**Kick-off: wheeled patrol inspection robot**

A rental firm wants patrol robots to hire out to operators of switchrooms and server halls who cannot staff night rounds. The robot drives a taught route, stops at each cabinet, reads dials, looks for hot spots, and watches for gas and smoke. It travels in vans and is set to work by people who have never seen it, so expect knocks and careless hands. One fitter must be able to change the battery on site, with the robot standing.

We build 120 a year. It is a middle-priced product: cost counts, but a breakdown at a customer's site costs more.

Targets:
- When travelling, at most 1.7 m tall, 650 mm wide and 700 mm long over everything, and at most 80 kg. It must turn round in a 0.8 m aisle.
- Optical and thermal cameras that rise at least 700 mm, to a lens height of at least 2.05 m, within 40 s. They must see all round, and from level to 60 degrees down.
- 7 kg of the hirer's own instruments ride up with the cameras.
- 0.8 m/s on level floors. Ramps of 1 in 12, and it must stand on one when power is lost.
- Six hours on a charge at an average of 100 W, on a 24 V system.
- The firm's docks stay: two sprung contacts, one above the other, 48 mm apart, their middle 91 mm above the floor, 29 V and 8 A.
- Drips, and a shower while it crosses a yard, must not stop it. No IP rating is asked for.
- A standing person must be able to stop it, and it must not restart by itself.

We are a small sheet-metal and machining shop. There is no money for steel injection moulds, and two fitters with hand tools do all the assembly.

# The design

**1. The loads behind the targets**

The nominal mass is 60 kg, but adding up the pieces gives about 69 kg. I size for 76 kg with the payload. A ramp of 1 in 12 then pulls with 76 × 9.81 × 0.083 = 62 N. Three cases decide the layout: the foot of a ramp, a power cut on the ramp, and the raised camera in a narrow aisle.

**2. Keeping the driven tyres loaded at a ramp's foot**

- Two driven wheels stand on the middle axle, with four castors at the corners. The robot turns about its own centre in a circle of about 680 mm. Steering like a car's would need a wider aisle.
- Fixed wheels lose. The castors stand 448 mm apart and bridge the fold at the ramp's foot, so a wheel there must drop 448 / 4 / 12 = 9.3 mm.
- Each wheel therefore sits on a trailing arm, 140 mm from pivot to axle, with 15 mm of droop and 13 mm of bump. A vertical slide would also work, but the wheel hangs beside it and would cock it. A pin in two bushes bears that overhang.
- A 180 N spring 78 mm from the pivot gives 180 × 78 / 140 = 100 N at the tyre. With the wheel's own weight that is about 137 N, and the castors share about 400 N.
- Hub motors of 5 N m drive 170 mm tyres directly. The ramp asks for 62 × 0.085 / 2 = 2.6 N m each. Spring-applied brakes of 4 N m close when power fails.
- Forward braking shifts load from the tyres to the castors, 0.7 N for each newton of braking (pivot height 98 over arm length 140). In reverse the castors are unloaded instead, so reversing is limited to 0.3 m/s.

**3. Rising 700 mm from under a 1.7 m ceiling**

- The mast has two stages of 400 mm. With a single stage of 700 mm, even a mast built up to the height limit leaves its guides only about 210 mm apart at the top. Here the lower stage keeps 263 mm and the upper 286 mm, in a robot 160 mm lower.
- Ropes could couple the stages, but would need a brake and a catch. I use two nested trapezoidal screws of 4 mm lead. The hollow one climbs a fixed screw and pushes the top stage up as it turns. Lead angles of about 5 and 2.4 degrees hold the load without a brake: it turns them with 348 × 4 / (2π) = 222 N mm, and a friction of 0.1 resists with about 360.
- The gear motor gives 0.8 N m, doubled by 20:40 spur gears. At 28 % efficiency, 1.6 × 2π / 0.004 × 0.28 is about 700 N on the lower stage, and I rate it at 650 N. The need is (5.7 + 2 × 14.9) kg × 9.81 = 348 N, since the top stage, head and payload rise twice as fast.
- The tubes are 142, 130 and 118 mm aluminium, with acetal guides. Ribs in the outer two stop rotation. Worst play leans each stage by about 0.2 degree.

**4. Power and pictures across a moving mast**

A cable chain would need a slot down the tubes. A coiled cable inside them stretches instead, and a small tube leads it past the screw. A second coil feeds the lift motor. A slip ring in the pan spindle allows endless turning. Its ways carry 2 A each, enough for the steppers' rail of 2 A and the head board's of 1 A.

**5. A head that stays where it points**

- The thermal and zoom cameras sit in two pods on one hollow tilt shaft, which also carries their cables.
- Each axis has a 0.14 N m stepper and a single-start worm on a 50-tooth bronze wheel. Half of 0.14 × 50 × 0.4 is 1.4 N m. Pods of 1.3 kg that sit 30 mm off the axis would ask for 0.4 N m.
- A belt drive would be cheaper but would sag without current. The worm's lead angle of 4 degrees holds, as a friction of 0.1 does up to 5.7.
- The worm has its own two bearings, so the motor takes no thrust. The pan bearings stand 22 mm apart; a 50 N push at lens height loads the upper one with about 160 N.
- The hirer's instruments hang from four M5 threads of their own, two in the front edge of the head flange and two in the rear edge. If they shared the flange's four M4 screws, fitting them would loosen the head. The pods sweep at most 80 mm below the tilt axis, and the flange begins at 105 mm.
- The instruments' brackets must keep them at least 80 mm in front of or behind the mast's axis, clear of the collars, and within 130 mm of it, out of the line of sight at 60 degrees down. They may reach 400 mm below the flange. All 7 kg on one edge, 45 mm out, pull each of its two screws with 7 × 9.81 × 45 / 6.35 / 2 = 243 N, which is little for a stainless M5 that yields at about 6,400 N.

**6. A frame that two fitters can build**

- Flat plates on hexagon posts need no welding fixture and no facing after welding, as a tube frame would. The floor is 4.76 mm steel, the two middle plates 3.04 mm aluminium, and the deck under the mast 7.94 mm aluminium.
- The battery (25.6 V, 30 Ah) lies low between the wheels and slides out to the rear.
- Computers and drivers stand on the tier plate and on an upright tray behind the mast.
- Each plug on the power and controller boards is coded, by pins left out and holes blanked, to take only its own lead. Labels wouldn't stop a mix-up on the battery supply.

**7. Showers, docks and strangers**

- The rim is flush with the deck, so water runs off. The mast has a rubber seal under the lid and felt wipers in its collars. Hatch, pods and head seams have foam, and the head's shafts have lip seals.
- Two plated brass strips face the dock. Diodes keep them dead without a charger.
- One stop button sits 829 mm up on the rear wall. A second stands 914 mm up on the lid, near its front edge, because a person in front can't get past the robot in a 0.8 m aisle. They are wired in series, and either one trips a safety relay, which has the drives brake, cuts their power a second later, and waits for a reset button.

**Making, at 120 a year**

- Plates, brackets, door and lid: laser cut, bent where needed. Threads are tapped in jigs.
- Chassis shells: vacuum-formed 3 mm ABS with at least 1 degree of draft, on cheap tools.
- Housing: 1.21 mm steel. The wall has rolled corners and one welded seam, and the lid is welded on.
- Mast tubes: extruded, outsides drawn to ±0.1 mm. Bores stay raw, so plugs and cap sit in bored seats.
- Arms, blocks, plugs, hubs and shafts: milled or turned from stock sections.
- Head covers, pods and grille: sintered PA12, painted, with no tool at all.
- Bought: hub motors with brakes, castors, screws with nuts, bearings, battery, drivers, computers, cameras, lidars and sensors.

**Assembly and service**

1. Fit castors, posts, battery straps, arms and wheels to the floor plate, then springs and the mid deck.
2. Lower the equipped lower shell with its tier plate. Fit lidars and electronics, then the deck and upper shell.
3. Build the mast on the bench from the screws outward. Bolt it down, then add tray and brace.
4. Lower the housing over the mast. Fit collars, cap, switches and head.
5. Slide in the battery last.

For a battery change, undo two door screws and two pack screws and pull two plugs. The upper shell slides up the housing once its four screws and the range sensor's bracket are off.

**Check against the brief**

- Height 1,538 mm: met.
- Width about 490 mm, length about 620 mm: met. Both antenna leads stay within the width of their clamps, since a loop 86 mm beyond the chassis could snag.
- Turning in 0.8 m: met, about 680 mm.
- Mass under 80 kg: about 69 kg estimated, to be weighed.
- Lens height 2,291 mm, rise 800 mm: met. Time 800 / 28 = 29 s at rated speed: met.
- View: endless pan, 90 degrees of tilt each way: met. The tilt has no hard stop and relies on its home switch. A stop must be added to save its cables.
- 7 kg payload: met by the lift, and by the head flange's four M5 threads for the instruments alone.
- Speed 1.0 m/s: met. Ramp: 2.6 of 5 N m, and 4 N m of brake: met. Grip on a wet ramp is to be tested: facing down, it takes 62 / (274 − 0.7 × 62) = 0.27.
- Six hours: 768 Wh / 100 W = 7.7 h: met with a new pack if the average draw holds, to be tested. A worn one with 80 % left gives 6.1 h and must be replaced by then.
- Dock contacts at 48 and 91 mm: met.
- Shower: not met yet. The speaker behind the open grille is weatherproof, but the rear vents are open too, and rain can reach the electronics tray through them. They need a hood, which isn't in the model yet, and then a shower test.
- Stop and reset: met, with a stop button in reach from the front and one from the rear.
- Careless hands: missed. The mast's collars close to 1 mm, where a finger needs 25; a wider gap or a guard has to be drawn.
- Battery change by one person: the pack weighs 6.8 kg; to be tested.
- Breakdowns and van travel: not shown. The coiled cables and lift nuts need an endurance run, and the chassis needs lashing points.
- Cost: not costed; to be worked out.

Weakest point: with the mast up, a sideways push of about 400 N × 0.147 m / 2.29 m = 26 N at the lens already lifts the castors on the near side, if those on the far side have swung 23 mm inward. At most 675 N × 0.147 m / 2.29 m = 43 N tips the robot over. Lengthwise the castors stand 224 mm from the middle, or 201 mm when swung inward, and 675 N × 0.201 m / 2.29 m = 59 N is enough. That is the price of a narrow base, and creeping with the mast raised doesn't make it safe. With the mast up, the need to stand knocks is missed. Legs must widen and lengthen the stance before the mast may rise and until it is down again; they must fit the aisle and the mass limit, and pass a push test. Their reach, their drive and lock, and the switches that keep the mast down until they stand have to be worked out. With the mast down, 675 N × 0.147 m / 1.49 m = 67 N at the lens still tips it, so the need to stand knocks is missed on the move too: the castors must stand wider.

The model below has neither the legs nor the other changes named above yet, and its release waits for them.

design.py (build123d, millimetres) builds the pieces and their assembly, and ends with product, the parts list, where each made piece names the folder of its shop programs. Its other words: bodies: what moves as one, the first standing still; joins: how the copies of a body hold; joints: a tree, each at 0 in the pose drawn; stops: copies that meet at the end of a range; couples: gears, screws, belts and cables; rolls: how it runs on the floor; springs: their two ends; cables: drawn only; order: each copy with the way it comes from, and how far; show: about six seconds of the product at work; along: threaded on before the wire is fixed; yearly: how many are made in a year; spec: the ratings, loads, sizes and flows of such a product; drives: what moves each axis; tools: tool points with their payload; tolerances: datums, sizes and fits that matter, by piece. Part 1 of 5:

FILE: design.py
"""Wheeled patrol inspection robot: two-tier chassis, equipment housing, telescopic mast and twin-pod pan-tilt head."""

import functools
import math
from typing import NamedTuple

from build123d import *


# ---------------------------------------------------------------- sizes
RIGHT, LEFT, BACK, FRONT, UP, DOWN = (1, 0, 0), (-1, 0, 0), (0, 1, 0), (0, -1, 0), (0, 0, 1), (0, 0, -1)
ON_BASE = (Align.CENTER, Align.CENTER, Align.MIN)
PITCH = {3: 0.5, 4: 0.7, 5: 0.8, 6: 1.0, 8: 1.25, 12: 1.5}  # ISO 261; M12 is fine, for cable glands
CLEAR = {3: 3.4, 4: 4.5, 5: 5.5, 6: 6.6, 8: 9.0}  # ISO 273, medium
CLINCH_HOLE, CASTOR_CLINCH_HOLE = 5.4, 8.7  # self-clinching nuts M4 and M6
PANEL_HOLE = 22.3  # IEC 60947-5-1, 22 mm controls
EDGE = 0.5  # lead-in on turned edges
EDGE_BREAK = 0.3  # on the cut edges of panels that a hand meets
PRESS, SLIP = 0.01, 0.02  # a bearing is pressed on one ring only; the other is a slip fit
DOWEL_D, DOWEL_L, DOWEL_TIGHT, DOWEL_FREE = 4, 12, 3.98, 4.02  # ISO 2338, and its reamed holes
FOAM_T, FOAM_GAP, THICK_FOAM_T, THICK_FOAM_GAP = 1.5, 1, 3, 2  # gaskets as cut, and as squeezed


def grid(x, y):
    """Four spots, symmetric about both axes."""
    return [(-x, -y), (x, -y), (-x, y), (x, y)]


def polar(r, degrees):
    return r * math.cos(math.radians(degrees)), r * math.sin(math.radians(degrees))


def at_z(spots, z):
    return [(x, y, z) for x, y in spots]


# Chassis frame: plates on posts
CASTOR_H, CASTOR_D, CASTOR_TRAIL = 70, 50, 23
CASTORS = grid(170, 224)
CASTOR_BOLTS = [(x + u, y + v) for x, y in CASTORS for u, v in grid(24, 24)]
FLOOR, FLOOR_T = (438, 588, 56, 32), 4.76  # width, length, corner cut, corner radius
FLOOR_WINDOW_W, FLOOR_WINDOWS, SIDE_WINDOW, SIDE_WINDOW_AT = 124, [(-220, 66), (-115, 84), (0, 100), (115, 84), (220, 66)], (66, 74), (167, 143)  # y and length of each
MID_DECK, MID_T, MID_OPENING = (400, 560, 36, 10), 3.04, (200, 350)
TIER, TIER_T = (428, 580, 55, 32), 3.04
TIER_CABLE_HOLE, TIER_CABLE_Y = (90, 56, 20), 75
POSTS, POST_AF, SHORT_POST, LONG_POST, POST_THREAD = grid(116, 165), 19.05, 92, 161, 22
Z_FLOOR = CASTOR_H + FLOOR_T
Z_MID = Z_FLOOR + SHORT_POST
Z_TIER = Z_MID + MID_T + SHORT_POST
Z_DECK = Z_TIER + TIER_T + LONG_POST

# Drive wheels, each on a sprung trailing arm, which hands load to the castors as its wheel brakes
WHEEL_D, WHEEL_W, WHEEL_X, BRAKE_D = 170, 46, 180, 87
AXLE_D, AXLE_AF, AXLE_Z, AXLE_SHOULDER_X = 16, 13, WHEEL_D / 2, 130
SWING_W, SWING_H, SWING_L, SWING_TAIL = 31.75, 25.4, 140, 26  # flat bar; pivot to axle; beyond the axle
SWING_X, Z_PIVOT = AXLE_SHOULDER_X - SWING_W / 2, AXLE_Z + SWING_H / 2
DROOP, BUMP = 6.3, 5.3  # degrees, or 15 and 13 at the tyre; the foot of a ramp of 1 in 12 asks for 9
AXLE_SLOT_W, AXLE_CLAMP, AXLE_CLAMP_T, AXLE_SCREWS = AXLE_D + 0.1, (30, 48), 9.53, grid(8.5, 16)
BUSH_BORE, BUSH_D, BUSH_L, BUSH_FLANGE_D, BUSH_WALL = 20, 23, 11.5, 30, 1.5  # ISO 3547, flanged
PIVOT_BLOCK, PIVOT_SCREWS, PIVOT_DOWELS, PIVOT_PLAY, PIN_SHANK_D = (55, 48, 38), grid(19, 17), [(-8, -17), (8, 17)], 0.2, 16
PIVOT_X = AXLE_SHOULDER_X + PIVOT_PLAY / 2 + BUSH_WALL + PIVOT_BLOCK[0] / 2
SPRING_ARM, SPRING_POST_D, SPRING_POST_HOLE, SPRING_POCKET = 78, 9.525, 14.5, 2  # the spring stands so far from the pivot
SEAT_T, SPRING_D, SPRING_WIRE, SPRING_COILS, SPRING_FREE = 3, 26, 2.8, 8, 84  # 180 N, for 137 N on each tyre and 400 N on the castors
BUFFER_D, BUFFER_H = 18, 10
SPRING_POSTS = [(s * SWING_X, SPRING_ARM - SWING_L) for s in (-1, 1)]
Z_SPRING = Z_PIVOT + SWING_H / 2 - SPRING_POCKET
Z_BUFFER = round(Z_PIVOT + (SPRING_ARM + BUFFER_D / 2) * math.tan(math.radians(BUMP)) + (Z_SPRING - Z_PIVOT) / math.cos(math.radians(BUMP)), 1)
DROOP_EDGE_Y = round(((Z_PIVOT - Z_FLOOR) * math.cos(math.radians(DROOP)) - SWING_H / 2) / math.sin(math.radians(DROOP)) - SWING_L, 1)  # the arm lands on this edge of the floor plate
SEAT_L, SPRING_L = Z_MID - Z_BUFFER - BUFFER_H, Z_MID - SEAT_T - Z_SPRING

# Battery, which slides out to the rear, and chassis electronics
BATTERY, BATTERY_REAR, BATTERY_EAR_X, BATTERY_SOCKETS = (170, 360, 86), 211, 106, [(45, 60), (-45, 60)]  # supply and data; x and height
STRAP_T, STRAP_W, STRAP_R, STRAP_FOOT, STRAP_Y, STRAP_SCREW_X = 3.04, 30, 3.5, 116, 113, 106
PAD_L, PAD_T, PAD_SQUEEZE = 156, 6, 1.8  # foam between strap and battery
BATTERY_PLAY, Z_BATTERY_TOP = 1, Z_FLOOR + BATTERY[2]
BATTERY_DOOR, BATTERY_DOOR_SCREWS, DOOR_BOSS = (292, 140, 6), [(-134, 0), (134, 0)], (22, 12)
BATTERY_NOTCH = [(240, 90), (184, 130)]  # in the skirt: width and height for the pack's ears, and for its body
ANGLE_T, ANGLE_W, ANGLE_L, ANGLE_R = 3.04, 40, 34, 3.5
ANGLE_FOOT_HOLES, ANGLE_NUT_Z = [(-23, -11), (-23, 11)], 23
EAR, EAR_T = 10, 3  # fixing ears of the cased units
TIER_UNITS = {  # length, width, height, sockets; x, y; turn
    "Navigation computer": ((170, 120, 58, 5), (0, -175), 0),
    "Wheel driver": ((150, 97, 31, 7), (-150, 0), -90),
    "Converter": ((74, 74, 32, 2), (-52, 184), 180),
    "Safety relay": ((80, 90, 70, 5), (52, 184), 180),
    "Mast junction": ((60, 40, 24, 3), (157, 116), 0),
}
BOARD_T, STANDOFF_L = 1.6, 8
POWER_BOARD, POWER_HOLES, POWER_AT = (100, 140), grid(45, 65), (142, 0)
POWER_PLUGS = {"battery": (-24, 55), "drive": (24, 55), "charge": (-40, -42), "socket": (-16, -42), "converter": (39, -2), "head": (39, -29), "safe": (33, -58), "switch": (-2, -60), "dock": (12, -60)}
CONTROL_BOARD, CONTROL_HOLES, CONTROL_AT = (130, 100), grid(60, 45), (0, -20)
CONTROL_PLUGS = {
    "supply": (-46, 42), "inspection": (-29, 42), "radio": (-15, 42), "amplifier": (-2, 42), "fan": (11, 42), "lift": (26, 42), "sonar 3": (44, 42),
    "computer": (-46, -42), "host": (-28, -42), "range": (-10, -42), "sonar 1": (8, -42), "sonar 2": (26, -42), "dock": (44, -42),
    "wheels": (-58, -24), "battery": (-58, -10), "sonar 4": (58, 29), **{f"lamp {k}": (58, 25 - 12 * k) for k in (1, 2, 3, 4)},
}

# Chassis shells
SHELL_T, SHELL_EDGE = 3, 10  # wall, radius of the top edge
SHELL_DRAFT = 1  # degrees
LOWER, Z_SKIRT, Z_LEDGE = (450, 600, 57, 36), 36, 212
NECK, NECK_DRAFT, NECK_EDGE, NECK_ROOT = (312, 456, 70), 2, 8, 5
NECK_OPENING, NECK_SCREWS = (264, 376, 12), grid(50, 203)
UPPER, Z_UPPER = (438, 590, 56, 36), 260
SHELL_BLOCKS, SHELL_BLOCK, SHELL_BLOCK_SCREWS = grid(207, 150), (7, 30, 16), [(0, -10), (0, 10)]  # inward of its screws, length, height
DECK, DECK_T, RIM_W, RIM_H = (386, 552, 92), 7.94, 8, 8  # the rim is flush with the deck, so that water runs off
RIM_GRIP = 0.5  # on the deck's edge
UPPER_OPENING = (DECK[0] + 2, DECK[1] + 2, DECK[2] + 1)  # with the sensor bracket off, the shell slides up the housing and opens the bay
LIDAR_SIDE, LIDAR_BODY, LIDAR_H = 62, 50, 86
LIDARS = [(161, -236), (-161, 236)]
LIDAR_HOLES, LIDAR_GRIP, LIDAR_WAY = [(0, -35.5), (0, 35.5)], 40, 67  # a lidar is screwed from above, and lifts out through the tier plate
LIDAR_SCREWS = [(x + u, y + v) for x, y in LIDARS for u, v in LIDAR_HOLES]
SONAR, SONAR_X, SONAR_Z, SONAR_PITCH, SONAR_BARREL = (31, 62), 115, 316, 30, 20
LAMP, LAMP_Z, LAMP_SPIGOT = (44, 18), 183, 12
CHARGE_BLOCK, CHARGE_Z, CHARGE_R, CHARGE_EDGE, CHARGE_WEB = (112, 92, 10), 91, 6, 1, 1.5
CHARGE_BEZEL, BEZEL_T = (132, 108, 4), 3
STRIP, STRIP_T, STRIP_R, STRIP_Y = (88, 21), 9.53, 3.5, 24
STRIP_SCREW_X, TERMINAL_HOLE, SONAR_DEPTH = 28, 20, 14

# Housing
Z_HOUSING = Z_DECK + DECK_T
HOUSING_W, HOUSING_L, HOUSING_R, HOUSING_H, HOUSING_T = 368, 520, 90, 440, 1.21
Z_LID = Z_HOUSING + HOUSING_H
HATCH_Y, HATCH_GAP, LID_HOLE = 88, 1, 156
HATCH_FRAME_T, HATCH_FRAME_W, HATCH_FRAME_Y, HATCH_SCREWS = 3.04, 18, 84, [(s * x, y) for x, y in ((58, 95.5), (173, 112), (80, 249)) for s in (-1, 1)]
MAST_SEAL_D, MAST_SEAL_T, MAST_SEAL_GRIP, SWITCH_LEAD_D, SWITCH_LEADS = 167, 3, 0.5, 2.5, [polar(74.5, a) for a in (20, 0)]  # under the lid
WALL_TAPE_W = 5  # under the wall
HOUSING_FEET_Y, SEAM_Y = (-120, 0, 120), -40
SADDLE_Y, SADDLE_Z, SADDLE_PITCH = -30, 242, 20
SPEAKER_Z, SPEAKER_CUT, SPEAKER_SCREWS = 344, 93, grid(40.75, 40.75)  # heights on the wall are from the deck
GRILLE_D, GRILLE_H, GRILLE_EDGE, GRILLE_T, GRILLE_BOSS = 186, 36, 12, 2.5, 28
GRILLE_RINGS, GRILLE_SLOT, GRILLE_ARM, GRILLE_HOLE, GRILLE_PITCH = [28 + 7 * k for k in range(8)], 2.4, 22, 3.4, 7  # a cross of arcs, and holes between its arms
GRILLE_SCREWS = [polar(80, a) for a in (0, 90, 180, 270)]
GAS_Z, GAS_PROBE_D, GAS_SCREWS = 192.5, 10, [(0, -28.5), (0, 28.5)]  # the probe looks out between its two screws
RANGER_FOOT_Z, RANGER_FOOT_X, RANGER_OUT, RANGER_Z, RANGER_SCREW_Z, RANGER_LEAD_Z = 41, 28, 42, 102, 70, 114
RANGER, RANGER_FOOT_T = (45, 20, 30), 6
ANTENNA_Y, ANTENNA_D, ANTENNA_TOP, FERRULE_D, FERRULE_Z = 118, 22, 566, 24, (262, 411)
CLAMP, CLAMP_AXIS, CLAMP_SLIT, CLAMP_SCREW_Y, CLAMPS_Z = (46, 24, 43.5), 23.5, 2, 17, (282, 353)
CLAMP_FOOT, CLAMP_FOOT_T = (52, 34), 12.7
ANTENNA_X = HOUSING_W / 2 + CLAMP_FOOT_T + CLAMP_AXIS
COAX_Y, COAX_Z, GROMMET_HOLE = 80, 326, 8
SMOKE_AT, SMOKE_SCREW_X, SWITCH_AT, MICROPHONE_AT = (0, -178), 30, (128, 25), (-141, 4)
FRONT_STOP_AT = (115, -165)  # on the lid, in reach of a person in front
DOOR, DOOR_Z, DOOR_OPENING, DOOR_SCREWS = (176, 300), 200, (136, 270), grid(79, 120)
FAN_Y, FAN_SCREWS = 60, grid(35.75, 35.75)
REAR_CONTROLS = [(x, 395) for x in (50, 0, -50)]  # stop, reset and the socket of a hand charger
TRAY_W, TRAY_H, TRAY_T, TRAY_R, TRAY_Y, TRAY_FLANGE = 250, 426, 3.04, 3.5, 112, 28
TRAY_FOOT_SCREWS, BRACE_SCREWS = [(-112, 129), (112, 129)], [(-70, 93), (70, 93)]
TRAY_UNITS = {  # length, width, height, sockets; x and height on the tray
    "Inspection computer": ((150, 110, 50, 6), (0, 345)),
    "Radio and switch": ((130, 80, 28, 6), (0, 205)),
    "Lift driver": ((76, 60, 30, 5), (52, 90)),
    "Amplifier": ((60, 50, 24, 3), (-56, 90)),
}
BRACE, BRACE_T = (176, 200, 10), 4.76  # width, length, offset to the rear

# Mast; heights are from the top of its foot plate
FOOT_SIDE, FOOT_T, FOOT_BOLTS = 180, 9.53, grid(75, 75)
Z_MAST = Z_HOUSING + FOOT_T
OUTER_D, MIDDLE_D, INNER_D, TUBE_WALL = 142, 130, 118, 2.5
INNER_WALL = 3  # takes the countersinks of the cap's screws
OUTER_Z, MIDDLE_Z, INNER_Z = (0, 722), (30, 785), (81, 861)
OUTER_COLLAR_Z, MIDDLE_COLLAR_Z = (663, 679, 749, 772), (773, 804, 828)  # foot, steps and top of each collar
CAP_D, CAP_Z = 138, (843, 877)
STROKE = 400  # of each of the two stages
RIB_W, RIB_H, OUTER_RIB, MIDDLE_RIB = 8, 2.5, 90, 0  # key ribs and their bearings in degrees
TUBE_BAND, BORE_BAND = 0.1, 0.5  # each way on the diameter: a drawing die sizes the tubes' outsides, and their bores stay as extruded
SEAT_STOCK, SEAT_OVERRUN = 0.5, 1  # the seats in the tubes' ends are bored so much a side, and so much deeper than what sits there
SEAT_PLAY, SLIDE_PLAY, RING_PLAY = 0.25, 0.5, BORE_BAND + 0.2  # on the diameter: seats, bushes on the tubes, guide rings in the raw bores
RADIAL = (45, 135, 225, 315)
FOOT_RING_BORE, FOOT_RING_SCREWS = 116, [polar(63.2, a) for a in (20, 160, 200, 340)]
PLUG_H, MIDDLE_PLUG_Z, INNER_PLUG_Z = 24, 57, 94
OUTER_BUSH_H, MIDDLE_BUSH_H, WIPER_H, WIPER_GRIP = 20, 14, 5, 1
OUTER_COLLAR_SCREW_Z, MIDDLE_COLLAR_SCREW_Z, CAP_SCREW_Z, FOOT_SCREW_Z = 705, 779, 852, 18
HEAD_COIL, MOTOR_COIL = (4, 46), (4, -41)  # ways of the two coiled cables
CABLE_TUBE_D, CABLE_TUBE_WALL, CABLE_TUBE_Z, CABLE_TUBE_WAY = 12.7, 1.6, (MIDDLE_PLUG_Z + 4, 545), 15  # takes the head's cable past the screw and the inner plug
LIFT_MODULE, PINION_TEETH, GEAR_TEETH, LIFT_LEAD, LIFT_BACKLASH = 1.5, 20, 40, 4, 0.1
SCREW_X, WASHER_T = -12, 4
MOTOR_X = SCREW_X + LIFT_MODULE * (PINION_TEETH + GEAR_TEETH) / 2
MOTOR_FLOOR, MOTOR_POCKET = 5, 44
MOTOR_SCREWS = [(MOTOR_X + x, y) for x, y in (polar(16, a) for a in RADIAL)]  # gear motor 42: M4 on a circle of 32
GEAR_Z, GEAR_W, GEAR_SET_Z = 35, 10, 14.5
GEAR_SCREWS = [polar(17.5, a) for a in RADIAL]
NUT_SCREWS = [polar(25.5, a) for a in (90, 180, 270)]
SWITCH, HOME_SWITCH_Z, TOP_SWITCH_Z, SWITCH_SCREW_UP = (8, 14, 24), 664, 520, 7
SWITCH_COVER, SWITCH_COVER_Z = (12, 40, 182), 434
SWITCH_COVER_SCREWS_Z, SWITCH_COVER_SINK = (490, 575), 2.5  # above the travel of the guide ring
MAGNET_H = 4  # gives 6 mT at the home switch
CARRIER_PLATE, CARRIER_PLATE_T, CAP_SCREWS = (226, 122), 4.76, grid(39, 39)
Z_BRACKET = Z_MAST + CAP_Z[1] + CARRIER_PLATE_T

# Head bracket and foot
BRACKET_W, BRACKET_FEET, BRACKET_L, BRACKET_H, BRACKET_T, BRACKET_R = 154, 224, 120, 41, 3.04, 4
BRACKET_SCREWS, GUSSET_H, GUSSET_Y = grid(98, 32), 29, 54
HEAD_PLUG_H, HEAD_PLUG_AT = 8, (14, -16)
FLANGE, FLANGE_T, FLANGE_SCREWS = (142, 120), 12.7, grid(59, 51)
INSTRUMENT_SCREWS_X = (-40, 40)  # in the flange's front and rear edges
HEAD_FOOT, HEAD_FOOT_H = ((116, 96, 24), (102, 84, 20)), 39  # outline below and above
HEAD_FOOT_SCREWS, SPINDLE_SCREWS = [(-40, 0), (40, 0)], [polar(20, a) for a in RADIAL]
TILT_HEIGHT = 105
Z_TILT = Z_BRACKET + BRACKET_H + FLANGE_T + TILT_HEIGHT

# Head; heights are from the tilt axis
HEAD_HALF_W, HEAD_HALF_L, HEAD_BOW, HEAD_Z, HEAD_EDGES, COVER_T, COVER_GAP = 70, 72, 130, (-62, 54), (20, 10), 2.5, 0.4
VISOR_LOW, VISOR_HIGH = (-23, -38), (39.5, 46)  # the visor's edges in the middle and at the sides
LAP, LAP_T, LAP_ROOT = 5, 1.5, 3  # a lip with foam tape lies behind each seam of the covers
PAN_NECK_D = 60
POD_W, POD_H, POD_X, POD_Y, POD_CORNERS, FACE_T = 86, 96, 115, (-46, 64), (14, 26), 12
LENS_X, LENS_Z, WINDOW_D, POD_LAMPS, POD_LAMP_D = 2, 7, 40, [(-19, -32), (14, -32)], 13
LENS_HOLE, CAMERA_W, CAMERA_FRONT = WINDOW_D - 3, 42, -30
POD_WALL, SHELF, SHELF_Z, SHELF_SCREW_X, CAMERA_SCREWS_Y = 3, (52, 8), -17, 18, (-14, 14)
FRAME_W, FRAME_WALL, FRAME_Z, FRAME_Y = 112, 8, (-54, 23), (-34, 46)
SHAFT_D, SHAFT_BORE, HEAD_BEARING_D, BEARING_W, TILT_SHAFT_HALF = 20, 12, 32, 7, 83  # bearings 6804
WORM_MODULE, WORM_TEETH, WORM_PD, WORM_BACKLASH, WORM_WHEEL_W = 1, 50, 14, 0.06, 10
WORM_ANGLE = math.degrees(math.asin(WORM_MODULE / WORM_PD))
WORM_LEAD = math.pi * WORM_MODULE / math.cos(math.radians(WORM_ANGLE))
WORM_CENTRES = 32.1
WORM_AT, WORM_Z, WORM_SET_Z = 27.76, (2.5, 8.5, 14.5, 20, 36, 42, 47), 11.5  # from the motor's face: mesh; journal, collar, relief, thread, neck, journal, end
WORM_BEARINGS, WORM_PLAY, SHIM_T = [(10, 22, 6), (6, 15, 5)], 0.04, 0.5  # 6900 and 696; each takes the thrust one way
PAN_WHEEL_Z, TILT_WHEEL_X, WHEEL_SET_Z, WHEEL_HUB_END = -24, 33, -9.5, -15
STEPPER_SIDE, STEPPER_PILOT, STEPPER_SCREWS, MOUNT_T = 42.3, 22, grid(15.5, 15.5), 9  # NEMA 17
ARM_X, ARM_T, ARM_TIP, ARM_SCREWS, ARM_DOWELS = (-10, 9.5), 6, 9.5, [(-3.5, 21), (-3.5, 31)], [(-3.5, 13.5), (-3.5, 38.5)]  # the arm of a motor mount
STEADY_Z, STEADY_BORE, STEADY_MOUTH, WHEEL_NOTCH, CHEEK_NOTCH = (42, 49), 12, 17, (13.3, 16, 3.3), (7.5, 18.5, 3.3)
MARK_R, FLAG_W, FLAG_T, FLAG_SPAN = 20.5, 6, 0.2, 100  # the flag tells the tilt's sensor on which side of level the pods stand
HUB_SCREWS = [polar(24.5, a) for a in (45, 165, 285)]
BOWL_SCREWS, VISOR_SCREWS, HOOD_SCREWS = [(-40, -10), (40, -10)], [(-24, -21), (-24, -10)], [(28, -21), (28, 10)]
PAN_SENSOR_AT, TILT_SENSOR_AT, SENSOR_EAR, SENSOR_H = (-MARK_R, 0), (0, -MARK_R), 9, 7.5
HEAD_BOARD, HEAD_BOARD_Z, HEAD_BOARD_HOLES = (112, 70), -7, [(x, y) for x in (-52, 52) for y in (-29, 11)]
HEAD_PLUGS = {name: (x, 28) for name, x in {"pan motor": -43.5, "pan home": -32.5, "left pod": -19.5, "slip ring": -1.5, "right pod": 17.5, "tilt home": 32, "tilt motor": 43.5}.items()}
POD_HUB_D, POD_HUB_T, POD_HUB_SCREWS, POD_SET_X = 44, 8, [polar(16.5, a) for a in (60, 180, 300)], 79


# ---------------------------------------------------------------- features that many pieces share
class Drilling(NamedTuple):
    """A drilled hole: where it starts, its way, size and depth, its thread and its countersink, and whether it is reamed."""
    at: tuple
    along: tuple
    d: float
    depth: float
    tap: float = 0
    tap_depth: float = 0
    sink: float = 0
    through: bool = False
    reamed: bool = False


def tapped(m, spots, along, depth, through=False):
    return [Drilling(p, along, round(m - PITCH[m] + 0.01, 1), depth + (0 if through else 3 * PITCH[m]), m, depth, 0, through) for p in spots]


def plain(d, spots, along, depth, sink=0, through=True):
    return [Drilling(p, along, d, depth, sink=sink, through=through) for p in spots]


def reamed(d, spots, along, depth, through=True):
    return [Drilling(p, along, d, depth, through=through, reamed=True) for p in spots]


def sunk(m, spots, along, depth, below=0.0):
    """Clearance holes for ISO 10642 heads, which lie so far below the face."""
    return plain(CLEAR[m], spots, along, depth, sink=2.24 * m + 2 * below)


def all_round(make, size, d, z, depth, angles=RADIAL, **words):
    """Radial holes into a round piece of diameter d."""
    return [h for a in angles for h in make(size, [(*polar(d / 2, a), z)], (*polar(-1, a), 0), depth, **words)]


def facing(point, way, x_way=None):
    """A place at the point whose z axis looks the given way."""
    return Location(Plane(point, x_dir=x_way, z_dir=way))


def drill(holes):
    """Takes the holes out of the piece that is being built."""
    cutters = []
    for h in holes:
        before, after = 0.3 * bool(h.through or h.tap or h.sink), 0.6 * h.through
        wall = [(h.d / 2, h.depth + after)]
        if h.tap:
            wall = ([] if h.through else wall + [(h.d / 2, h.tap_depth)]) + [(h.tap / 2, h.tap_depth + after)]
        mouth = [(h.d / 2, (h.sink - h.d) / 2), (h.sink / 2 + before, -before)] if h.sink else [(wall[-1][0], -before)]
        section = Face(Wire.make_polygon([(r, 0, z) for r, z in [(0, -before), (0, wall[0][1]), *wall, *mouth]]))
        cutters.append(facing(h.at, h.along) * Solid.revolve(section, 360, Axis.Z))
    if cutters:
        add(cutters, mode=Mode.SUBTRACT)


class Turned(NamedTuple):
    """A round piece along z. Outside and bore are rows of (diameter, from, to); larger chamfers may follow, at to and at from."""
    outside: list
    bore: list = []
    grooves: list = []


def contour(rows, inner=False):
    """The points (radius, z) of such rows, with a chamfer on each edge that stands out."""
    points, way = [], -1 if inner else 1
    for k, (d, z0, z1, *big) in enumerate(rows):
        c1, c0, *_ = *big, EDGE, EDGE
        for z, size, inward, other in ((z0, c0, 1, k - 1), (z1, c1, -1, k + 1)):
            step = way * (d - rows[other][0]) / 2 if 0 <= other < len(rows) else 9
            c = min(size, step)
            corner = [(d / 2 - way * c, z), (d / 2, z + inward * c)][::inward] if c > 0 else [(d / 2, z)]
            points += [p for p in corner if not points or math.dist(p, points[-1]) > 1e-6]
    return points


def half_section(shape):
    """The half section of a Turned, for revolve about z."""
    outside = contour(shape.outside)
    inside = contour(shape.bore, True) if shape.bore else [(0, outside[0][1]), (0, outside[-1][1])]
    with BuildSketch(Plane.XZ) as half:
        Polygon(*outside, *inside[::-1], align=None)
        for d, z0, z1 in shape.grooves:
            with Locations((d / 2, z0)):
                Rectangle(5, z1 - z0, align=(Align.MIN, Align.MIN), mode=Mode.SUBTRACT)
    return half.sketch


def rounded(corners, plane=Plane.XY):
    """An outline through corners (x, y) or (x, y, radius)."""
    with BuildSketch(plane) as outline:
        Polygon(*(c[:2] for c in corners), align=None)
        for x, y, r in (c for c in corners if len(c) > 2):
            fillet(outline.vertices().sort_by_distance((x, y, 0))[0], r)
    face = outline.sketch.face()
    return face if face.normal_at().dot(plane.z_dir) > 0 else -face


def bent_section(line, t, r):
    """The section in XZ of a sheet whose middle runs along the line, with square bends of inner radius r."""
    ways = [(Vector(b) - Vector(a)).normalized() for a, b in zip(line, line[1:])]
    sides = []
    for side in (1, -1):
        row = []
        for k, p in enumerate(line):
            near = ways[max(k - 1, 0):k + 1]
            q = Vector(p) + sum((Vector(-w.Y, w.X) for w in near), Vector()) * side * t / 2
            row.append((q.X, q.Y, r if near[0].cross(near[1]).Z * side > 0 else r + t) if len(near) > 1 else (q.X, q.Y))
        sides += row[::side]
    return rounded(sides, Plane.XZ)


def octagon(w, l, cut, r, inset=0.0):
    """The chassis outline: a rectangle with cut and rounded corners."""
    with BuildSketch() as outline:
        Rectangle(w - 2 * inset, l - 2 * inset)
        chamfer(outline.vertices(), cut - inset * (2 - math.sqrt(2)))
        fillet(outline.vertices(), r - inset)
    return outline.sketch.face()


def gear_outline(module, teeth, backlash, helix=0.0):
    """Involute teeth of 20 degrees, the first on +x."""
    angle = math.atan(math.tan(math.radians(20)) / math.cos(math.radians(helix)))
    pitch = module * teeth / 2 / math.cos(math.radians(helix))
    base, tip, root = pitch * math.cos(angle), pitch + module, pitch - 1.25 * module
    involute = lambda a: math.tan(a) - a
    half = lambda r: math.degrees(math.pi / 2 / teeth - backlash / 2 / pitch + involute(angle) - involute(math.acos(min(base / r, 1))))
    low = max(base, root)
    radii = [low, low + 0.4 * (tip - low), tip]
    edges = []
    for k in range(teeth):
        a, b = 360 * k / teeth, 360 * (k + 1) / teeth
        for side in (-1, 1):
            edges.append(Edge.make_three_point_arc(*(polar(r, a + side * half(r)) for r in radii)))
            if low > root:
                edges.append(Edge.make_line(polar(root, a + side * half(low)), polar(low, a + side * half(low))))
        edges.append(Edge.make_three_point_arc(polar(tip, a - half(tip)), polar(tip, a), polar(tip, a + half(tip))))
        edges.append(Edge.make_three_point_arc(polar(root, a + half(low)), polar(root, (a + b) / 2), polar(root, b - half(low))))
    face = Face(Wire.combine(edges)[0])
    return face if face.normal_at().Z > 0 else -face


def xy(place, spot):
    """Where a spot of a placed piece lies."""
    return tuple((place * Pos(*spot)).position)


# ---------------------------------------------------------------- chassis
def unit_holes(size):
    """The holes in the ears of a cased unit: four in the large ones, two in the small."""
    x = size[0] / 2 + EAR / 2
    return grid(x, size[1] / 2 - 10) if size[0] > 100 else [(-x, 0), (x, 0)]


BATTERY_BRACKETS = [Location((s * BATTERY_EAR_X, BATTERY_REAR, Z_FLOOR), (0, 0, 90)) for s in (-1, 1)]
HOUSING_FEET = [Location((s * (HOUSING_W / 2 - HOUSING_T), y, Z_HOUSING), (0, 0, 90 - 90 * s)) for s in (-1, 1) for y in HOUSING_FEET_Y]
BATTERY_BRACKET_SCREWS = [xy(p, h)[:2] for p in BATTERY_BRACKETS for h in ANGLE_FOOT_HOLES]
HOUSING_FOOT_SCREWS = [xy(p, h)[:2] for p in HOUSING_FEET for h in ANGLE_FOOT_HOLES]
STRAP_SCREWS = grid(STRAP_SCREW_X, STRAP_Y)
TIER_PLACES = {name: Location((*at, Z_TIER + TIER_T), (0, 0, turn)) for name, (_, at, turn) in TIER_UNITS.items()}
TIER_UNIT_SCREWS = [xy(TIER_PLACES[name], h)[:2] for name, (size, *_) in TIER_UNITS.items() for h in unit_holes(size)]
STANDOFFS = [(at[0] + x, at[1] + y) for at, holes in ((POWER_AT, POWER_HOLES), (CONTROL_AT, CONTROL_HOLES)) for x, y in holes]

PIVOTS = [(s * PIVOT_X, -SWING_L) for s in (-1, 1)]
PIVOT_BLOCK_SCREWS, PIVOT_BLOCK_DOWELS = ([(x + u, y + v) for x, y in PIVOTS for u, v in spots] for spots in (PIVOT_SCREWS, PIVOT_DOWELS))
SHELL_BLOCKS_AT = [facing((x, y, Z_TIER + TIER_T), UP, (x, 0, 0)) for x, y in SHELL_BLOCKS]
BLOCK_SCREWS = [xy(p, h)[:2] for p in SHELL_BLOCKS_AT for h in SHELL_BLOCK_SCREWS]

FLOOR_PLATE_HOLES = [
    *plain(CASTOR_CLINCH_HOLE, at_z(CASTOR_BOLTS, FLOOR_T), DOWN, FLOOR_T),
    *tapped(5, at_z(STRAP_SCREWS + BATTERY_BRACKET_SCREWS, FLOOR_T), DOWN, FLOOR_T, True),
    *reamed(DOWEL_FREE, at_z(PIVOT_BLOCK_DOWELS, FLOOR_T), DOWN, FLOOR_T),
]


def make_floor_plate():
    with BuildPart() as plate:
        with BuildSketch():
            add(octagon(*FLOOR))
            with Locations((-WHEEL_X + 2, 0), (WHEEL_X - 2, 0)):  # wheel slots
                RectangleRounded(WHEEL_W + 14, WHEEL_D + 14, 8, mode=Mode.SUBTRACT)
            with Locations((-AXLE_SHOULDER_X, 0), (AXLE_SHOULDER_X, 0)):  # room for the arms and brakes
                RectangleRounded(2 * SWING_W + 10, -2 * DROOP_EDGE_Y, 4, mode=Mode.SUBTRACT)
            with Locations((0, -FLOOR[1] / 2)):  # room for the charging leads
                RectangleRounded(CHARGE_BLOCK[0], 50, 8, mode=Mode.SUBTRACT)
            for y, length in FLOOR_WINDOWS:  # air inlets; the battery slides on the strips beside them
                with Locations((0, y)):
                    RectangleRounded(FLOOR_WINDOW_W, length, 12, mode=Mode.SUBTRACT)
            with Locations(*grid(*SIDE_WINDOW_AT)[2:]):
                RectangleRounded(*SIDE_WINDOW, 12, mode=Mode.SUBTRACT)
            for spots, m in ((POSTS, 8), (PIVOT_BLOCK_SCREWS, 6), (SPRING_POSTS, 5)):
                with Locations(*spots):
                    Circle(CLEAR[m] / 2, mode=Mode.SUBTRACT)
        extrude(amount=FLOOR_T)
        drill(FLOOR_PLATE_HOLES)
    return plate.part


MID_DECK_HOLES = tapped(4, at_z(LIDAR_SCREWS, MID_T), DOWN, MID_T, True)


def make_mid_deck():
    with BuildPart() as plate:
        with BuildSketch():
            add(octagon(*MID_DECK))
            RectangleRounded(*MID_OPENING, 16, mode=Mode.SUBTRACT)
            with Locations((-MID_DECK[0] / 2, 0), (MID_DECK[0] / 2, 0)):  # the tyres rise into these
                RectangleRounded(2 * (MID_DECK[0] / 2 - WHEEL_X + WHEEL_W / 2 + 8), 116, 10, mode=Mode.SUBTRACT)
            with Locations((0, -225), (0, 225)):
                RectangleRounded(170, 54, 12, mode=Mode.SUBTRACT)
            for spots, m in ((POSTS, 8), (SPRING_POSTS, 5)):
                with Locations(*spots):
                    Circle(CLEAR[m] / 2, mode=Mode.SUBTRACT)
        extrude(amount=MID_T)
        drill(MID_DECK_HOLES)
    return plate.part


TIER_PLATE_HOLES = tapped(3, at_z(NECK_SCREWS + TIER_UNIT_SCREWS + STANDOFFS + BLOCK_SCREWS, TIER_T), DOWN, TIER_T, True)


def make_tier_plate():
    with BuildPart() as plate:
        with BuildSketch():
            add(octagon(*TIER))
            with Locations((0, TIER_CABLE_Y)):
                RectangleRounded(*TIER_CABLE_HOLE, mode=Mode.SUBTRACT)
            with Locations(*(Location((x, y, 0), (0, 0, math.copysign(90, y) + 45)) * Pos(-LIDAR_WAY / 2, 0) for x, y in LIDARS)):
                RectangleRounded(2 * LIDAR_WAY, LIDAR_WAY, 6, align=(Align.MIN, Align.CENTER), mode=Mode.SUBTRACT)
            with Locations(*POSTS):
                Circle(CLEAR[8] / 2, mode=Mode.SUBTRACT)
        extrude(amount=TIER_T)
        drill(TIER_PLATE_HOLES)
    return plate.part


DECK_HOLES = [h for m, spots in ((8, FOOT_BOLTS), (5, HOUSING_FOOT_SCREWS + TRAY_FOOT_SCREWS)) for h in tapped(m, at_z(spots, DECK_T), DOWN, DECK_T, True)]


def make_deck():
    with BuildPart() as plate:
        with BuildSketch():
            RectangleRounded(*DECK)
            Circle(FOOT_RING_BORE / 2, mode=Mode.SUBTRACT)  # the mast's cables
            with Locations((0, -180), (0, 195)):  # ways for cables and air
                RectangleRounded(180, 96, 24, mode=Mode.SUBTRACT)
            with Locations((-128, 0)):  # the other side is closed, as a roof over the power board
                RectangleRounded(32, 200, 14, mode=Mode.SUBTRACT)
            with Locations(*POSTS):
                Circle(CLEAR[8] / 2, mode=Mode.SUBTRACT)
        extrude(amount=DECK_T)
        drill(DECK_HOLES)
    return plate.part


def make_rim():
    with BuildPart() as rim:
        with BuildSketch():
            RectangleRounded(DECK[0] + 2 * RIM_W, DECK[1] + 2 * RIM_W, DECK[2] + RIM_W)
            RectangleRounded(DECK[0] - 2 * RIM_GRIP, DECK[1] - 2 * RIM_GRIP, DECK[2] - RIM_GRIP, mode=Mode.SUBTRACT)
        extrude(amount=RIM_H)
    return rim.part


def end_holes(m, length, depth):
    return tapped(m, [(0, 0, length)], DOWN, depth) + tapped(m, [(0, 0, 0)], UP, depth)


def post(length):
    with BuildPart() as bar:
        with BuildSketch():
            RegularPolygon(POST_AF / 2, 6, major_radius=False)
        extrude(amount=length)
        drill(end_holes(8, length, POST_THREAD))
    return bar.part


def make_short_post():
    return post(SHORT_POST)


def make_long_post():
    return post(LONG_POST)


SPRING_POST_HOLES = end_holes(5, SHORT_POST, 14)


def make_spring_post():
    with BuildPart() as bar:
        Cylinder(SPRING_POST_D / 2, SHORT_POST, align=ON_BASE)
        drill(SPRING_POST_HOLES)
    return bar.part


SPRING_SEAT = Turned([(BUFFER_D, 0, SEAT_L - SEAT_T - 6), (SPRING_D - 2 * SPRING_WIRE - 0.4, SEAT_L - SEAT_T - 6, SEAT_L - SEAT_T), (SPRING_D + 1.5, SEAT_L - SEAT_T, SEAT_L)], [(9.7, 0, SEAT_L)])


def make_spring_seat():
    with BuildPart() as seat:
        revolve(half_section(SPRING_SEAT), Axis.Z)
    return seat.part


def ring(outer, inner, height):
    with BuildPart() as part:
        with BuildSketch():
            Circle(outer / 2)
            Circle(inner / 2, mode=Mode.SUBTRACT)
        extrude(amount=height)
    return part.part


def make_wheel_spring():
    return ring(SPRING_D, SPRING_D - 2 * SPRING_WIRE, SPRING_L)


def make_bump_buffer():
    return ring(BUFFER_D, SPRING_POST_D - 0.5, BUFFER_H)


AXLE_HOLES = tapped(6, [(x, SWING_L + y, -SWING_H / 2) for x, y in AXLE_SCREWS], UP, 16)
SPRING_SPOT = (0, SPRING_ARM, SWING_H / 2)


def make_swing_arm():
    """Built about its pivot; it trails along y."""
    with BuildPart() as arm:
        with Locations((0, -SWING_H / 2, 0)):
            Box(SWING_W, SWING_H / 2 + SWING_L + SWING_TAIL, SWING_H, align=(Align.CENTER, Align.MIN, Align.CENTER))
        with Locations((0, SWING_L, -SWING_H / 2)):  # takes the axle by its flats
            Box(SWING_W, AXLE_SLOT_W, AXLE_AF / 2, align=ON_BASE, mode=Mode.SUBTRACT)
        drill(plain(SPRING_POST_HOLE, [SPRING_SPOT], DOWN, SWING_H) + plain(SPRING_D + 1, [SPRING_SPOT], DOWN, SPRING_POCKET, through=False) + AXLE_HOLES)
        for s in (-1, 1):
            drill(plain(PIN_SHANK_D, [(s * SWING_W / 2, 0, 0)], (-s, 0, 0), SWING_W / 2, PIN_SHANK_D + 2 * EDGE))
    return arm.part


PIVOT_BLOCK_HOLES = tapped(6, at_z(PIVOT_SCREWS, 0), UP, 14) + reamed(DOWEL_TIGHT, at_z(PIVOT_DOWELS, 0), UP, 9, False)
PIVOT_BLOCK_R, PIVOT_HEIGHT, BUSH_SEAT = 3, Z_PIVOT - Z_FLOOR, BUSH_D - 0.04


def make_pivot_block():
    with BuildPart() as block:
        with BuildSketch():
            RectangleRounded(*PIVOT_BLOCK[:2], PIVOT_BLOCK_R)
        extrude(amount=PIVOT_BLOCK[2])
        for s in (-1, 1):
            drill(plain(BUSH_SEAT, [(s * PIVOT_BLOCK[0] / 2, 0, PIVOT_HEIGHT)], (-s, 0, 0), PIVOT_BLOCK[0] / 2, BUSH_SEAT + 2 * BUSH_WALL))
        drill(PIVOT_BLOCK_HOLES)
    return block.part


PIN_JOURNAL_L = PIVOT_BLOCK[0] + 2 * BUSH_WALL + PIVOT_PLAY
PIVOT_PIN = Turned([(PIN_SHANK_D - 0.03, 1 - SWING_W, 0), (BUSH_BORE - 0.04, 0, PIN_JOURNAL_L), (28, PIN_JOURNAL_L, PIN_JOURNAL_L + 3)])
PIVOT_PIN_HOLES = tapped(6, [(0, 0, 1 - SWING_W)], UP, 16)


def make_pivot_pin():
    """A screw draws its shoulder, at z = 0, against the arm."""
    with BuildPart() as pin:
        revolve(half_section(PIVOT_PIN), Axis.Z)
        drill(PIVOT_PIN_HOLES)
    return pin.part


AXLE_CLAMP_HOLES = plain(CLEAR[6], at_z(AXLE_SCREWS, AXLE_CLAMP_T), DOWN, AXLE_CLAMP_T)


def make_axle_clamp():
    with BuildPart() as plate:
        with BuildSketch():
            RectangleRounded(*AXLE_CLAMP, 4)
        extrude(amount=AXLE_CLAMP_T)
        drill(AXLE_CLAMP_HOLES)
    return plate.part


def hat(half_w, half_feet, height, t):
    """The middle line of a hat section, from its outer sizes."""
    x, low, high = half_w - t / 2, t / 2, height - t / 2
    return [(-half_feet, low), (-x, low), (-x, high), (x, high), (x, low), (half_feet, low)]


STRAP_LINE = hat(BATTERY[0] / 2 + BATTERY_PLAY + STRAP_T, STRAP_FOOT, Z_BATTERY_TOP - Z_FLOOR + PAD_T - PAD_SQUEEZE + STRAP_T, STRAP_T)


def make_battery_strap():
    with BuildPart() as strap:
        extrude(bent_section(STRAP_LINE, STRAP_T, STRAP_R), STRAP_W / 2, both=True)
        drill(plain(CLEAR[5], [(-STRAP_SCREW_X, 0, 0), (STRAP_SCREW_X, 0, 0)], UP, STRAP_T))
    return strap.part


def make_battery_pad():
    with BuildPart() as pad:
        with BuildSketch():
            RectangleRounded(PAD_L, STRAP_W - 2, 3)
        extrude(amount=PAD_T)
    return pad.part


ANGLE_LINE = [(-ANGLE_L, ANGLE_T / 2), (-ANGLE_T / 2, ANGLE_T / 2), (-ANGLE_T / 2, ANGLE_L)]
ANGLE_BRACKET_HOLES = plain(CLINCH_HOLE, [(0, 0, ANGLE_NUT_Z)], LEFT, ANGLE_T)


def make_angle_bracket():
    with BuildPart() as bracket:
        extrude(bent_section(ANGLE_LINE, ANGLE_T, ANGLE_R), ANGLE_W / 2, both=True)
        drill(plain(CLEAR[5], at_z(ANGLE_FOOT_HOLES, 0), UP, ANGLE_T) + ANGLE_BRACKET_HOLES)
    return bracket.part


def lean(height):
    return height * math.tan(math.radians(SHELL_DRAFT))


def tier_form(outline, height, inset, below):
    """A tier as a solid with drafted sides and a round top edge; with an inset, the room in it, which runs on below."""
    levels = [(-below, inset - lean(below)), (height - inset, inset + lean(height - inset))]
    with BuildPart() as form:
        loft([Pos(0, 0, z) * octagon(*outline, i) for z, i in levels], ruled=True)
        fillet(form.edges().group_by(Axis.Z)[-1], SHELL_EDGE - inset)
    return form.part


@functools.cache
def lower_form(inset=0.0, below=0.0):
    ledge = Z_LEDGE - Z_SKIRT - inset
    with BuildPart() as form:
        add(tier_form(LOWER, Z_LEDGE - Z_SKIRT, inset, below))
        with BuildSketch(Plane.XY.offset(ledge)):
            RectangleRounded(NECK[0] - 2 * inset, NECK[1] - 2 * inset, NECK[2] - inset)
        extrude(amount=Z_TIER - Z_LEDGE, taper=NECK_DRAFT)
        fillet(form.edges().group_by(Axis.Z)[-1], NECK_EDGE - inset)
        root = [e for e in form.edges() if abs(e.center().Z - ledge) < 0.01 and abs(e.center().X) < NECK[0] / 2 + 1 and abs(e.center().Y) < NECK[1] / 2 + 1]
        fillet(root, NECK_ROOT + inset)
    return form.part


@functools.cache
def upper_form(inset=0.0, below=0.0):
    return tier_form(UPPER, Z_DECK - Z_UPPER, inset, below)


def on_wall(reach, bearing, height, along=0.0):
    """A place on a tier's leaning wall, which at its lower edge lies so far out on that bearing; z looks outward, y up."""
    return Rot(0, 0, bearing) * Pos(reach - lean(height), along, height) * Rot(0, -SHELL_DRAFT, 0) * facing((0, 0, 0), RIGHT, BACK)


def through_wall(d, place, spots):
    return plain(d, [xy(place, s) for s in spots], tuple(-Plane(place).z_dir), SHELL_T + 0.5)


LOWER_CORNER = (LOWER[0] / 2 - LOWER[2] / 2, LOWER[1] / 2 - LOWER[2] / 2)
LAMP_PLACES = [on_wall(Vector(x, y).dot(Vector(polar(1, a))), a, LAMP_Z - Z_SKIRT, Vector(x, y).dot(Vector(polar(1, a + 90)))) for (x, y), a in zip(grid(*LOWER_CORNER), (225, 315, 135, 45))]
CHARGE_PLACE = on_wall(LOWER[1] / 2, 270, CHARGE_Z - Z_SKIRT)
CHARGE_SCREWS, CHARGE_TERMINALS = grid(STRIP_SCREW_X, STRIP_Y), [(0, -STRIP_Y), (0, STRIP_Y)]
SONAR_PLACES = [on_wall(UPPER[1] / 2, a, SONAR_Z - Z_UPPER, x) for a in (270, 90) for x in (-SONAR_X, SONAR_X)]
SONAR_EYES = [(0, -SONAR_PITCH / 2), (0, SONAR_PITCH / 2)]
BATTERY_DOOR_PLACE = on_wall(LOWER[1] / 2, 90, BATTERY_DOOR[1] / 2)
SHELL_SCREW_PLACES = [on_wall(UPPER[0] / 2, 0 if x > 0 else 180, Z_TIER + TIER_T + SHELL_BLOCK[2] / 2 - Z_UPPER, y if x > 0 else -y) for x, y in SHELL_BLOCKS]
INSERT_HOLE, INSERT_DEPTH = 5, 10  # heat-set insert M4
LIDAR_HOLE = (LIDAR_SIDE + 3, LIDAR_SIDE + 3, 5.5)
LOWER_SHELL_HOLES = [
    *plain(CLEAR[3], at_z(NECK_SCREWS, Z_TIER - Z_SKIRT), DOWN, SHELL_T),
    *through_wall(CLEAR[4], CHARGE_PLACE, CHARGE_SCREWS),
    *through_wall(TERMINAL_HOLE, CHARGE_PLACE, CHARGE_TERMINALS),
    *through_wall(CLEAR[4], BATTERY_DOOR_PLACE, BATTERY_DOOR_SCREWS),
    *(h for p in LAMP_PLACES for h in through_wall(LAMP_SPIGOT + 0.3, p, [(0, 0)])),
]
UPPER_SHELL_HOLES = [h for p in SONAR_PLACES for h in through_wall(SONAR_BARREL + 0.5, p, SONAR_EYES)] + [h for p in SHELL_SCREW_PLACES for h in through_wall(CLEAR[4] + 0.5, p, [(0, 0)])]


def make_lower_shell():
    with BuildPart() as shell:
        add(lower_form())
        add(lower_form(SHELL_T, 1), mode=Mode.SUBTRACT)
        with BuildSketch(Plane.XY.offset(Z_TIER - Z_SKIRT)):
            RectangleRounded(*NECK_OPENING)
        extrude(amount=SHELL_T + 1, both=True, mode=Mode.SUBTRACT)
        with BuildSketch(Plane.XY.offset(Z_LEDGE - Z_SKIRT)):
            with Locations(*LIDARS):
                RectangleRounded(*LIDAR_HOLE, rotation=45)
        extrude(amount=SHELL_T + 1, both=True, mode=Mode.SUBTRACT)
        with Locations((0, LOWER[1] / 2, 0)):
            for width, depth in BATTERY_NOTCH:
                Box(width, 6 * SHELL_T, 2 * depth, mode=Mode.SUBTRACT)
        drill(LOWER_SHELL_HOLES)
    return shell.part


def make_upper_shell():
    with BuildPart() as shell:
        add(upper_form())
        add(upper_form(SHELL_T, 1), mode=Mode.SUBTRACT)
        with BuildSketch(Plane.XY.offset(Z_DECK - Z_UPPER)):
            RectangleRounded(*UPPER_OPENING)
        extrude(amount=SHELL_T + 1, both=True, mode=Mode.SUBTRACT)
        drill(UPPER_SHELL_HOLES)
    return shell.part


BLOCK_WALL = UPPER[0] / 2 - SHELL_T - lean(Z_TIER + TIER_T - Z_UPPER) - SHELL_BLOCKS[-1][0]
BLOCK_INSERT = plain(INSERT_HOLE, [(BLOCK_WALL - lean(SHELL_BLOCK[2] / 2), 0, SHELL_BLOCK[2] / 2)], tuple(Vector(-1, 0, -lean(1)).normalized()), INSERT_DEPTH, INSERT_HOLE + 0.2, False)


def make_shell_block():
    """Stands on the tier plate, and takes a screw of the upper shell from the side; x looks toward the wall."""
    inward, length, height = SHELL_BLOCK
    with BuildPart() as block:
        extrude(rounded([(-inward, 0), (BLOCK_WALL, 0), (BLOCK_WALL - lean(height), height, 2), (-inward, height, 2)], Plane.XZ), length / 2, both=True)
        drill(BLOCK_INSERT + plain(CLEAR[3], at_z(SHELL_BLOCK_SCREWS, 0), UP, height))
    return block.part


def make_battery_door():
    with BuildPart() as door:
        with BuildSketch():
            RectangleRounded(*BATTERY_DOOR)
            with Locations(*BATTERY_DOOR_SCREWS):
                Circle(CLEAR[4] / 2 + 0.25, mode=Mode.SUBTRACT)
        extrude(amount=SHELL_T)
    return door.part


def make_door_boss():
    with BuildPart() as boss:
        Cylinder(DOOR_BOSS[0] / 2, DOOR_BOSS[1], align=ON_BASE)
        fillet(boss.edges().group_by(Axis.Z)[-1], 3)
        drill(plain(INSERT_HOLE, [(0, 0, 0)], UP, INSERT_DEPTH, through=False))
    return boss.part


def make_charging_bezel():
    with BuildPart() as bezel:
        with BuildSketch():
            RectangleRounded(*CHARGE_BEZEL)
            RectangleRounded(CHARGE_BLOCK[0] + 0.6, CHARGE_BLOCK[1] + 0.6, CHARGE_R + 0.3, mode=Mode.SUBTRACT)
        extrude(amount=BEZEL_T)
    return bezel.part


STRIP_POCKET = (STRIP[0] + 0.4, STRIP[1] + 0.4, STRIP_R + 0.2)

CHARGING_BLOCK_HOLES = plain(CLEAR[4], at_z(CHARGE_SCREWS, CHARGE_WEB), DOWN, CHARGE_WEB) + plain(TERMINAL_HOLE, at_z(CHARGE_TERMINALS, CHARGE_WEB), DOWN, CHARGE_WEB)


def make_charging_block():
    with BuildPart() as block:
        with BuildSketch():
            RectangleRounded(*CHARGE_BLOCK[:2], CHARGE_R)
        extrude(amount=CHARGE_BLOCK[2])
        chamfer(block.edges().group_by(Axis.Z)[-1], CHARGE_EDGE)
        with BuildSketch(Plane.XY.offset(CHARGE_WEB)):
            with Locations((0, -STRIP_Y), (0, STRIP_Y)):
                RectangleRounded(*STRIP_POCKET)
        extrude(amount=CHARGE_BLOCK[2], mode=Mode.SUBTRACT)
        drill(CHARGING_BLOCK_HOLES)
    return block.part


CONTACT_STRIP_HOLES = [Drilling((x, 0, 0), UP, 3.3, 7.7, 4, 6.6) for x in (-STRIP_SCREW_X, 0, STRIP_SCREW_X)]


def make_contact_strip():
    with BuildPart() as strip:
        with BuildSketch():
            RectangleRounded(*STRIP, STRIP_R)
        extrude(amount=STRIP_T)
        drill(CONTACT_STRIP_HOLES)
    return strip.part


def board(size, holes):
    with BuildPart() as laminate:
        with BuildSketch():
            RectangleRounded(*size, 3)
            with Locations(*holes):
                Circle(3.2 / 2, mode=Mode.SUBTRACT)
        extrude(amount=BOARD_T)
    return laminate.part


def make_power_board():
    return board(POWER_BOARD, POWER_HOLES)


def make_controller_board():
    return board(CONTROL_BOARD, CONTROL_HOLES)


def make_head_board():
    return board(HEAD_BOARD, HEAD_BOARD_HOLES)


# ---------------------------------------------------------------- housing
def on_front(x, z):
    return x, -HOUSING_L / 2, z


def on_rear(x, z):
    return x, HOUSING_L / 2, z


SIDES = (-1, 1)
WALL_X, WALL_Y = (HOUSING_W - HOUSING_T) / 2, (HOUSING_L - HOUSING_T) / 2
WALL_LINE = [(-WALL_X, SEAM_Y), (-WALL_X, -WALL_Y), (WALL_X, -WALL_Y), (WALL_X, WALL_Y), (-WALL_X, WALL_Y), (-WALL_X, SEAM_Y)]  # welded at the left side
WALL_CLINCH_NUTS = [  # the outer face and the way inward
    *((on_front(x, SPEAKER_Z + z), BACK) for x, z in SPEAKER_SCREWS),
    *((on_front(x, RANGER_FOOT_Z), BACK) for x in (-RANGER_FOOT_X, RANGER_FOOT_X)),
    *((on_rear(x, DOOR_Z + z), FRONT) for x, z in DOOR_SCREWS),
    *(((s * HOUSING_W / 2, ANTENNA_Y + t * CLAMP_SCREW_Y, z), (-s, 0, 0)) for s in SIDES for z in CLAMPS_Z for t in SIDES),
]
WALL_GROMMETS = [(on_front(0, RANGER_LEAD_Z), BACK), *(((s * HOUSING_W / 2, COAX_Y, COAX_Z), (-s, 0, 0)) for s in SIDES)]
WALL_FOOT_SCREWS = [((s * HOUSING_W / 2, y, ANGLE_NUT_Z), (-s, 0, 0)) for s in SIDES for y in HOUSING_FEET_Y]
SADDLE_SCREWS = [(HOUSING_W / 2, SADDLE_Y, SADDLE_Z + s * SADDLE_PITCH / 2) for s in SIDES]


def housing_outline(inset=0.0):
    return RectangleRounded(HOUSING_W - 2 * inset, HOUSING_L - 2 * inset, HOUSING_R - inset, mode=Mode.PRIVATE)
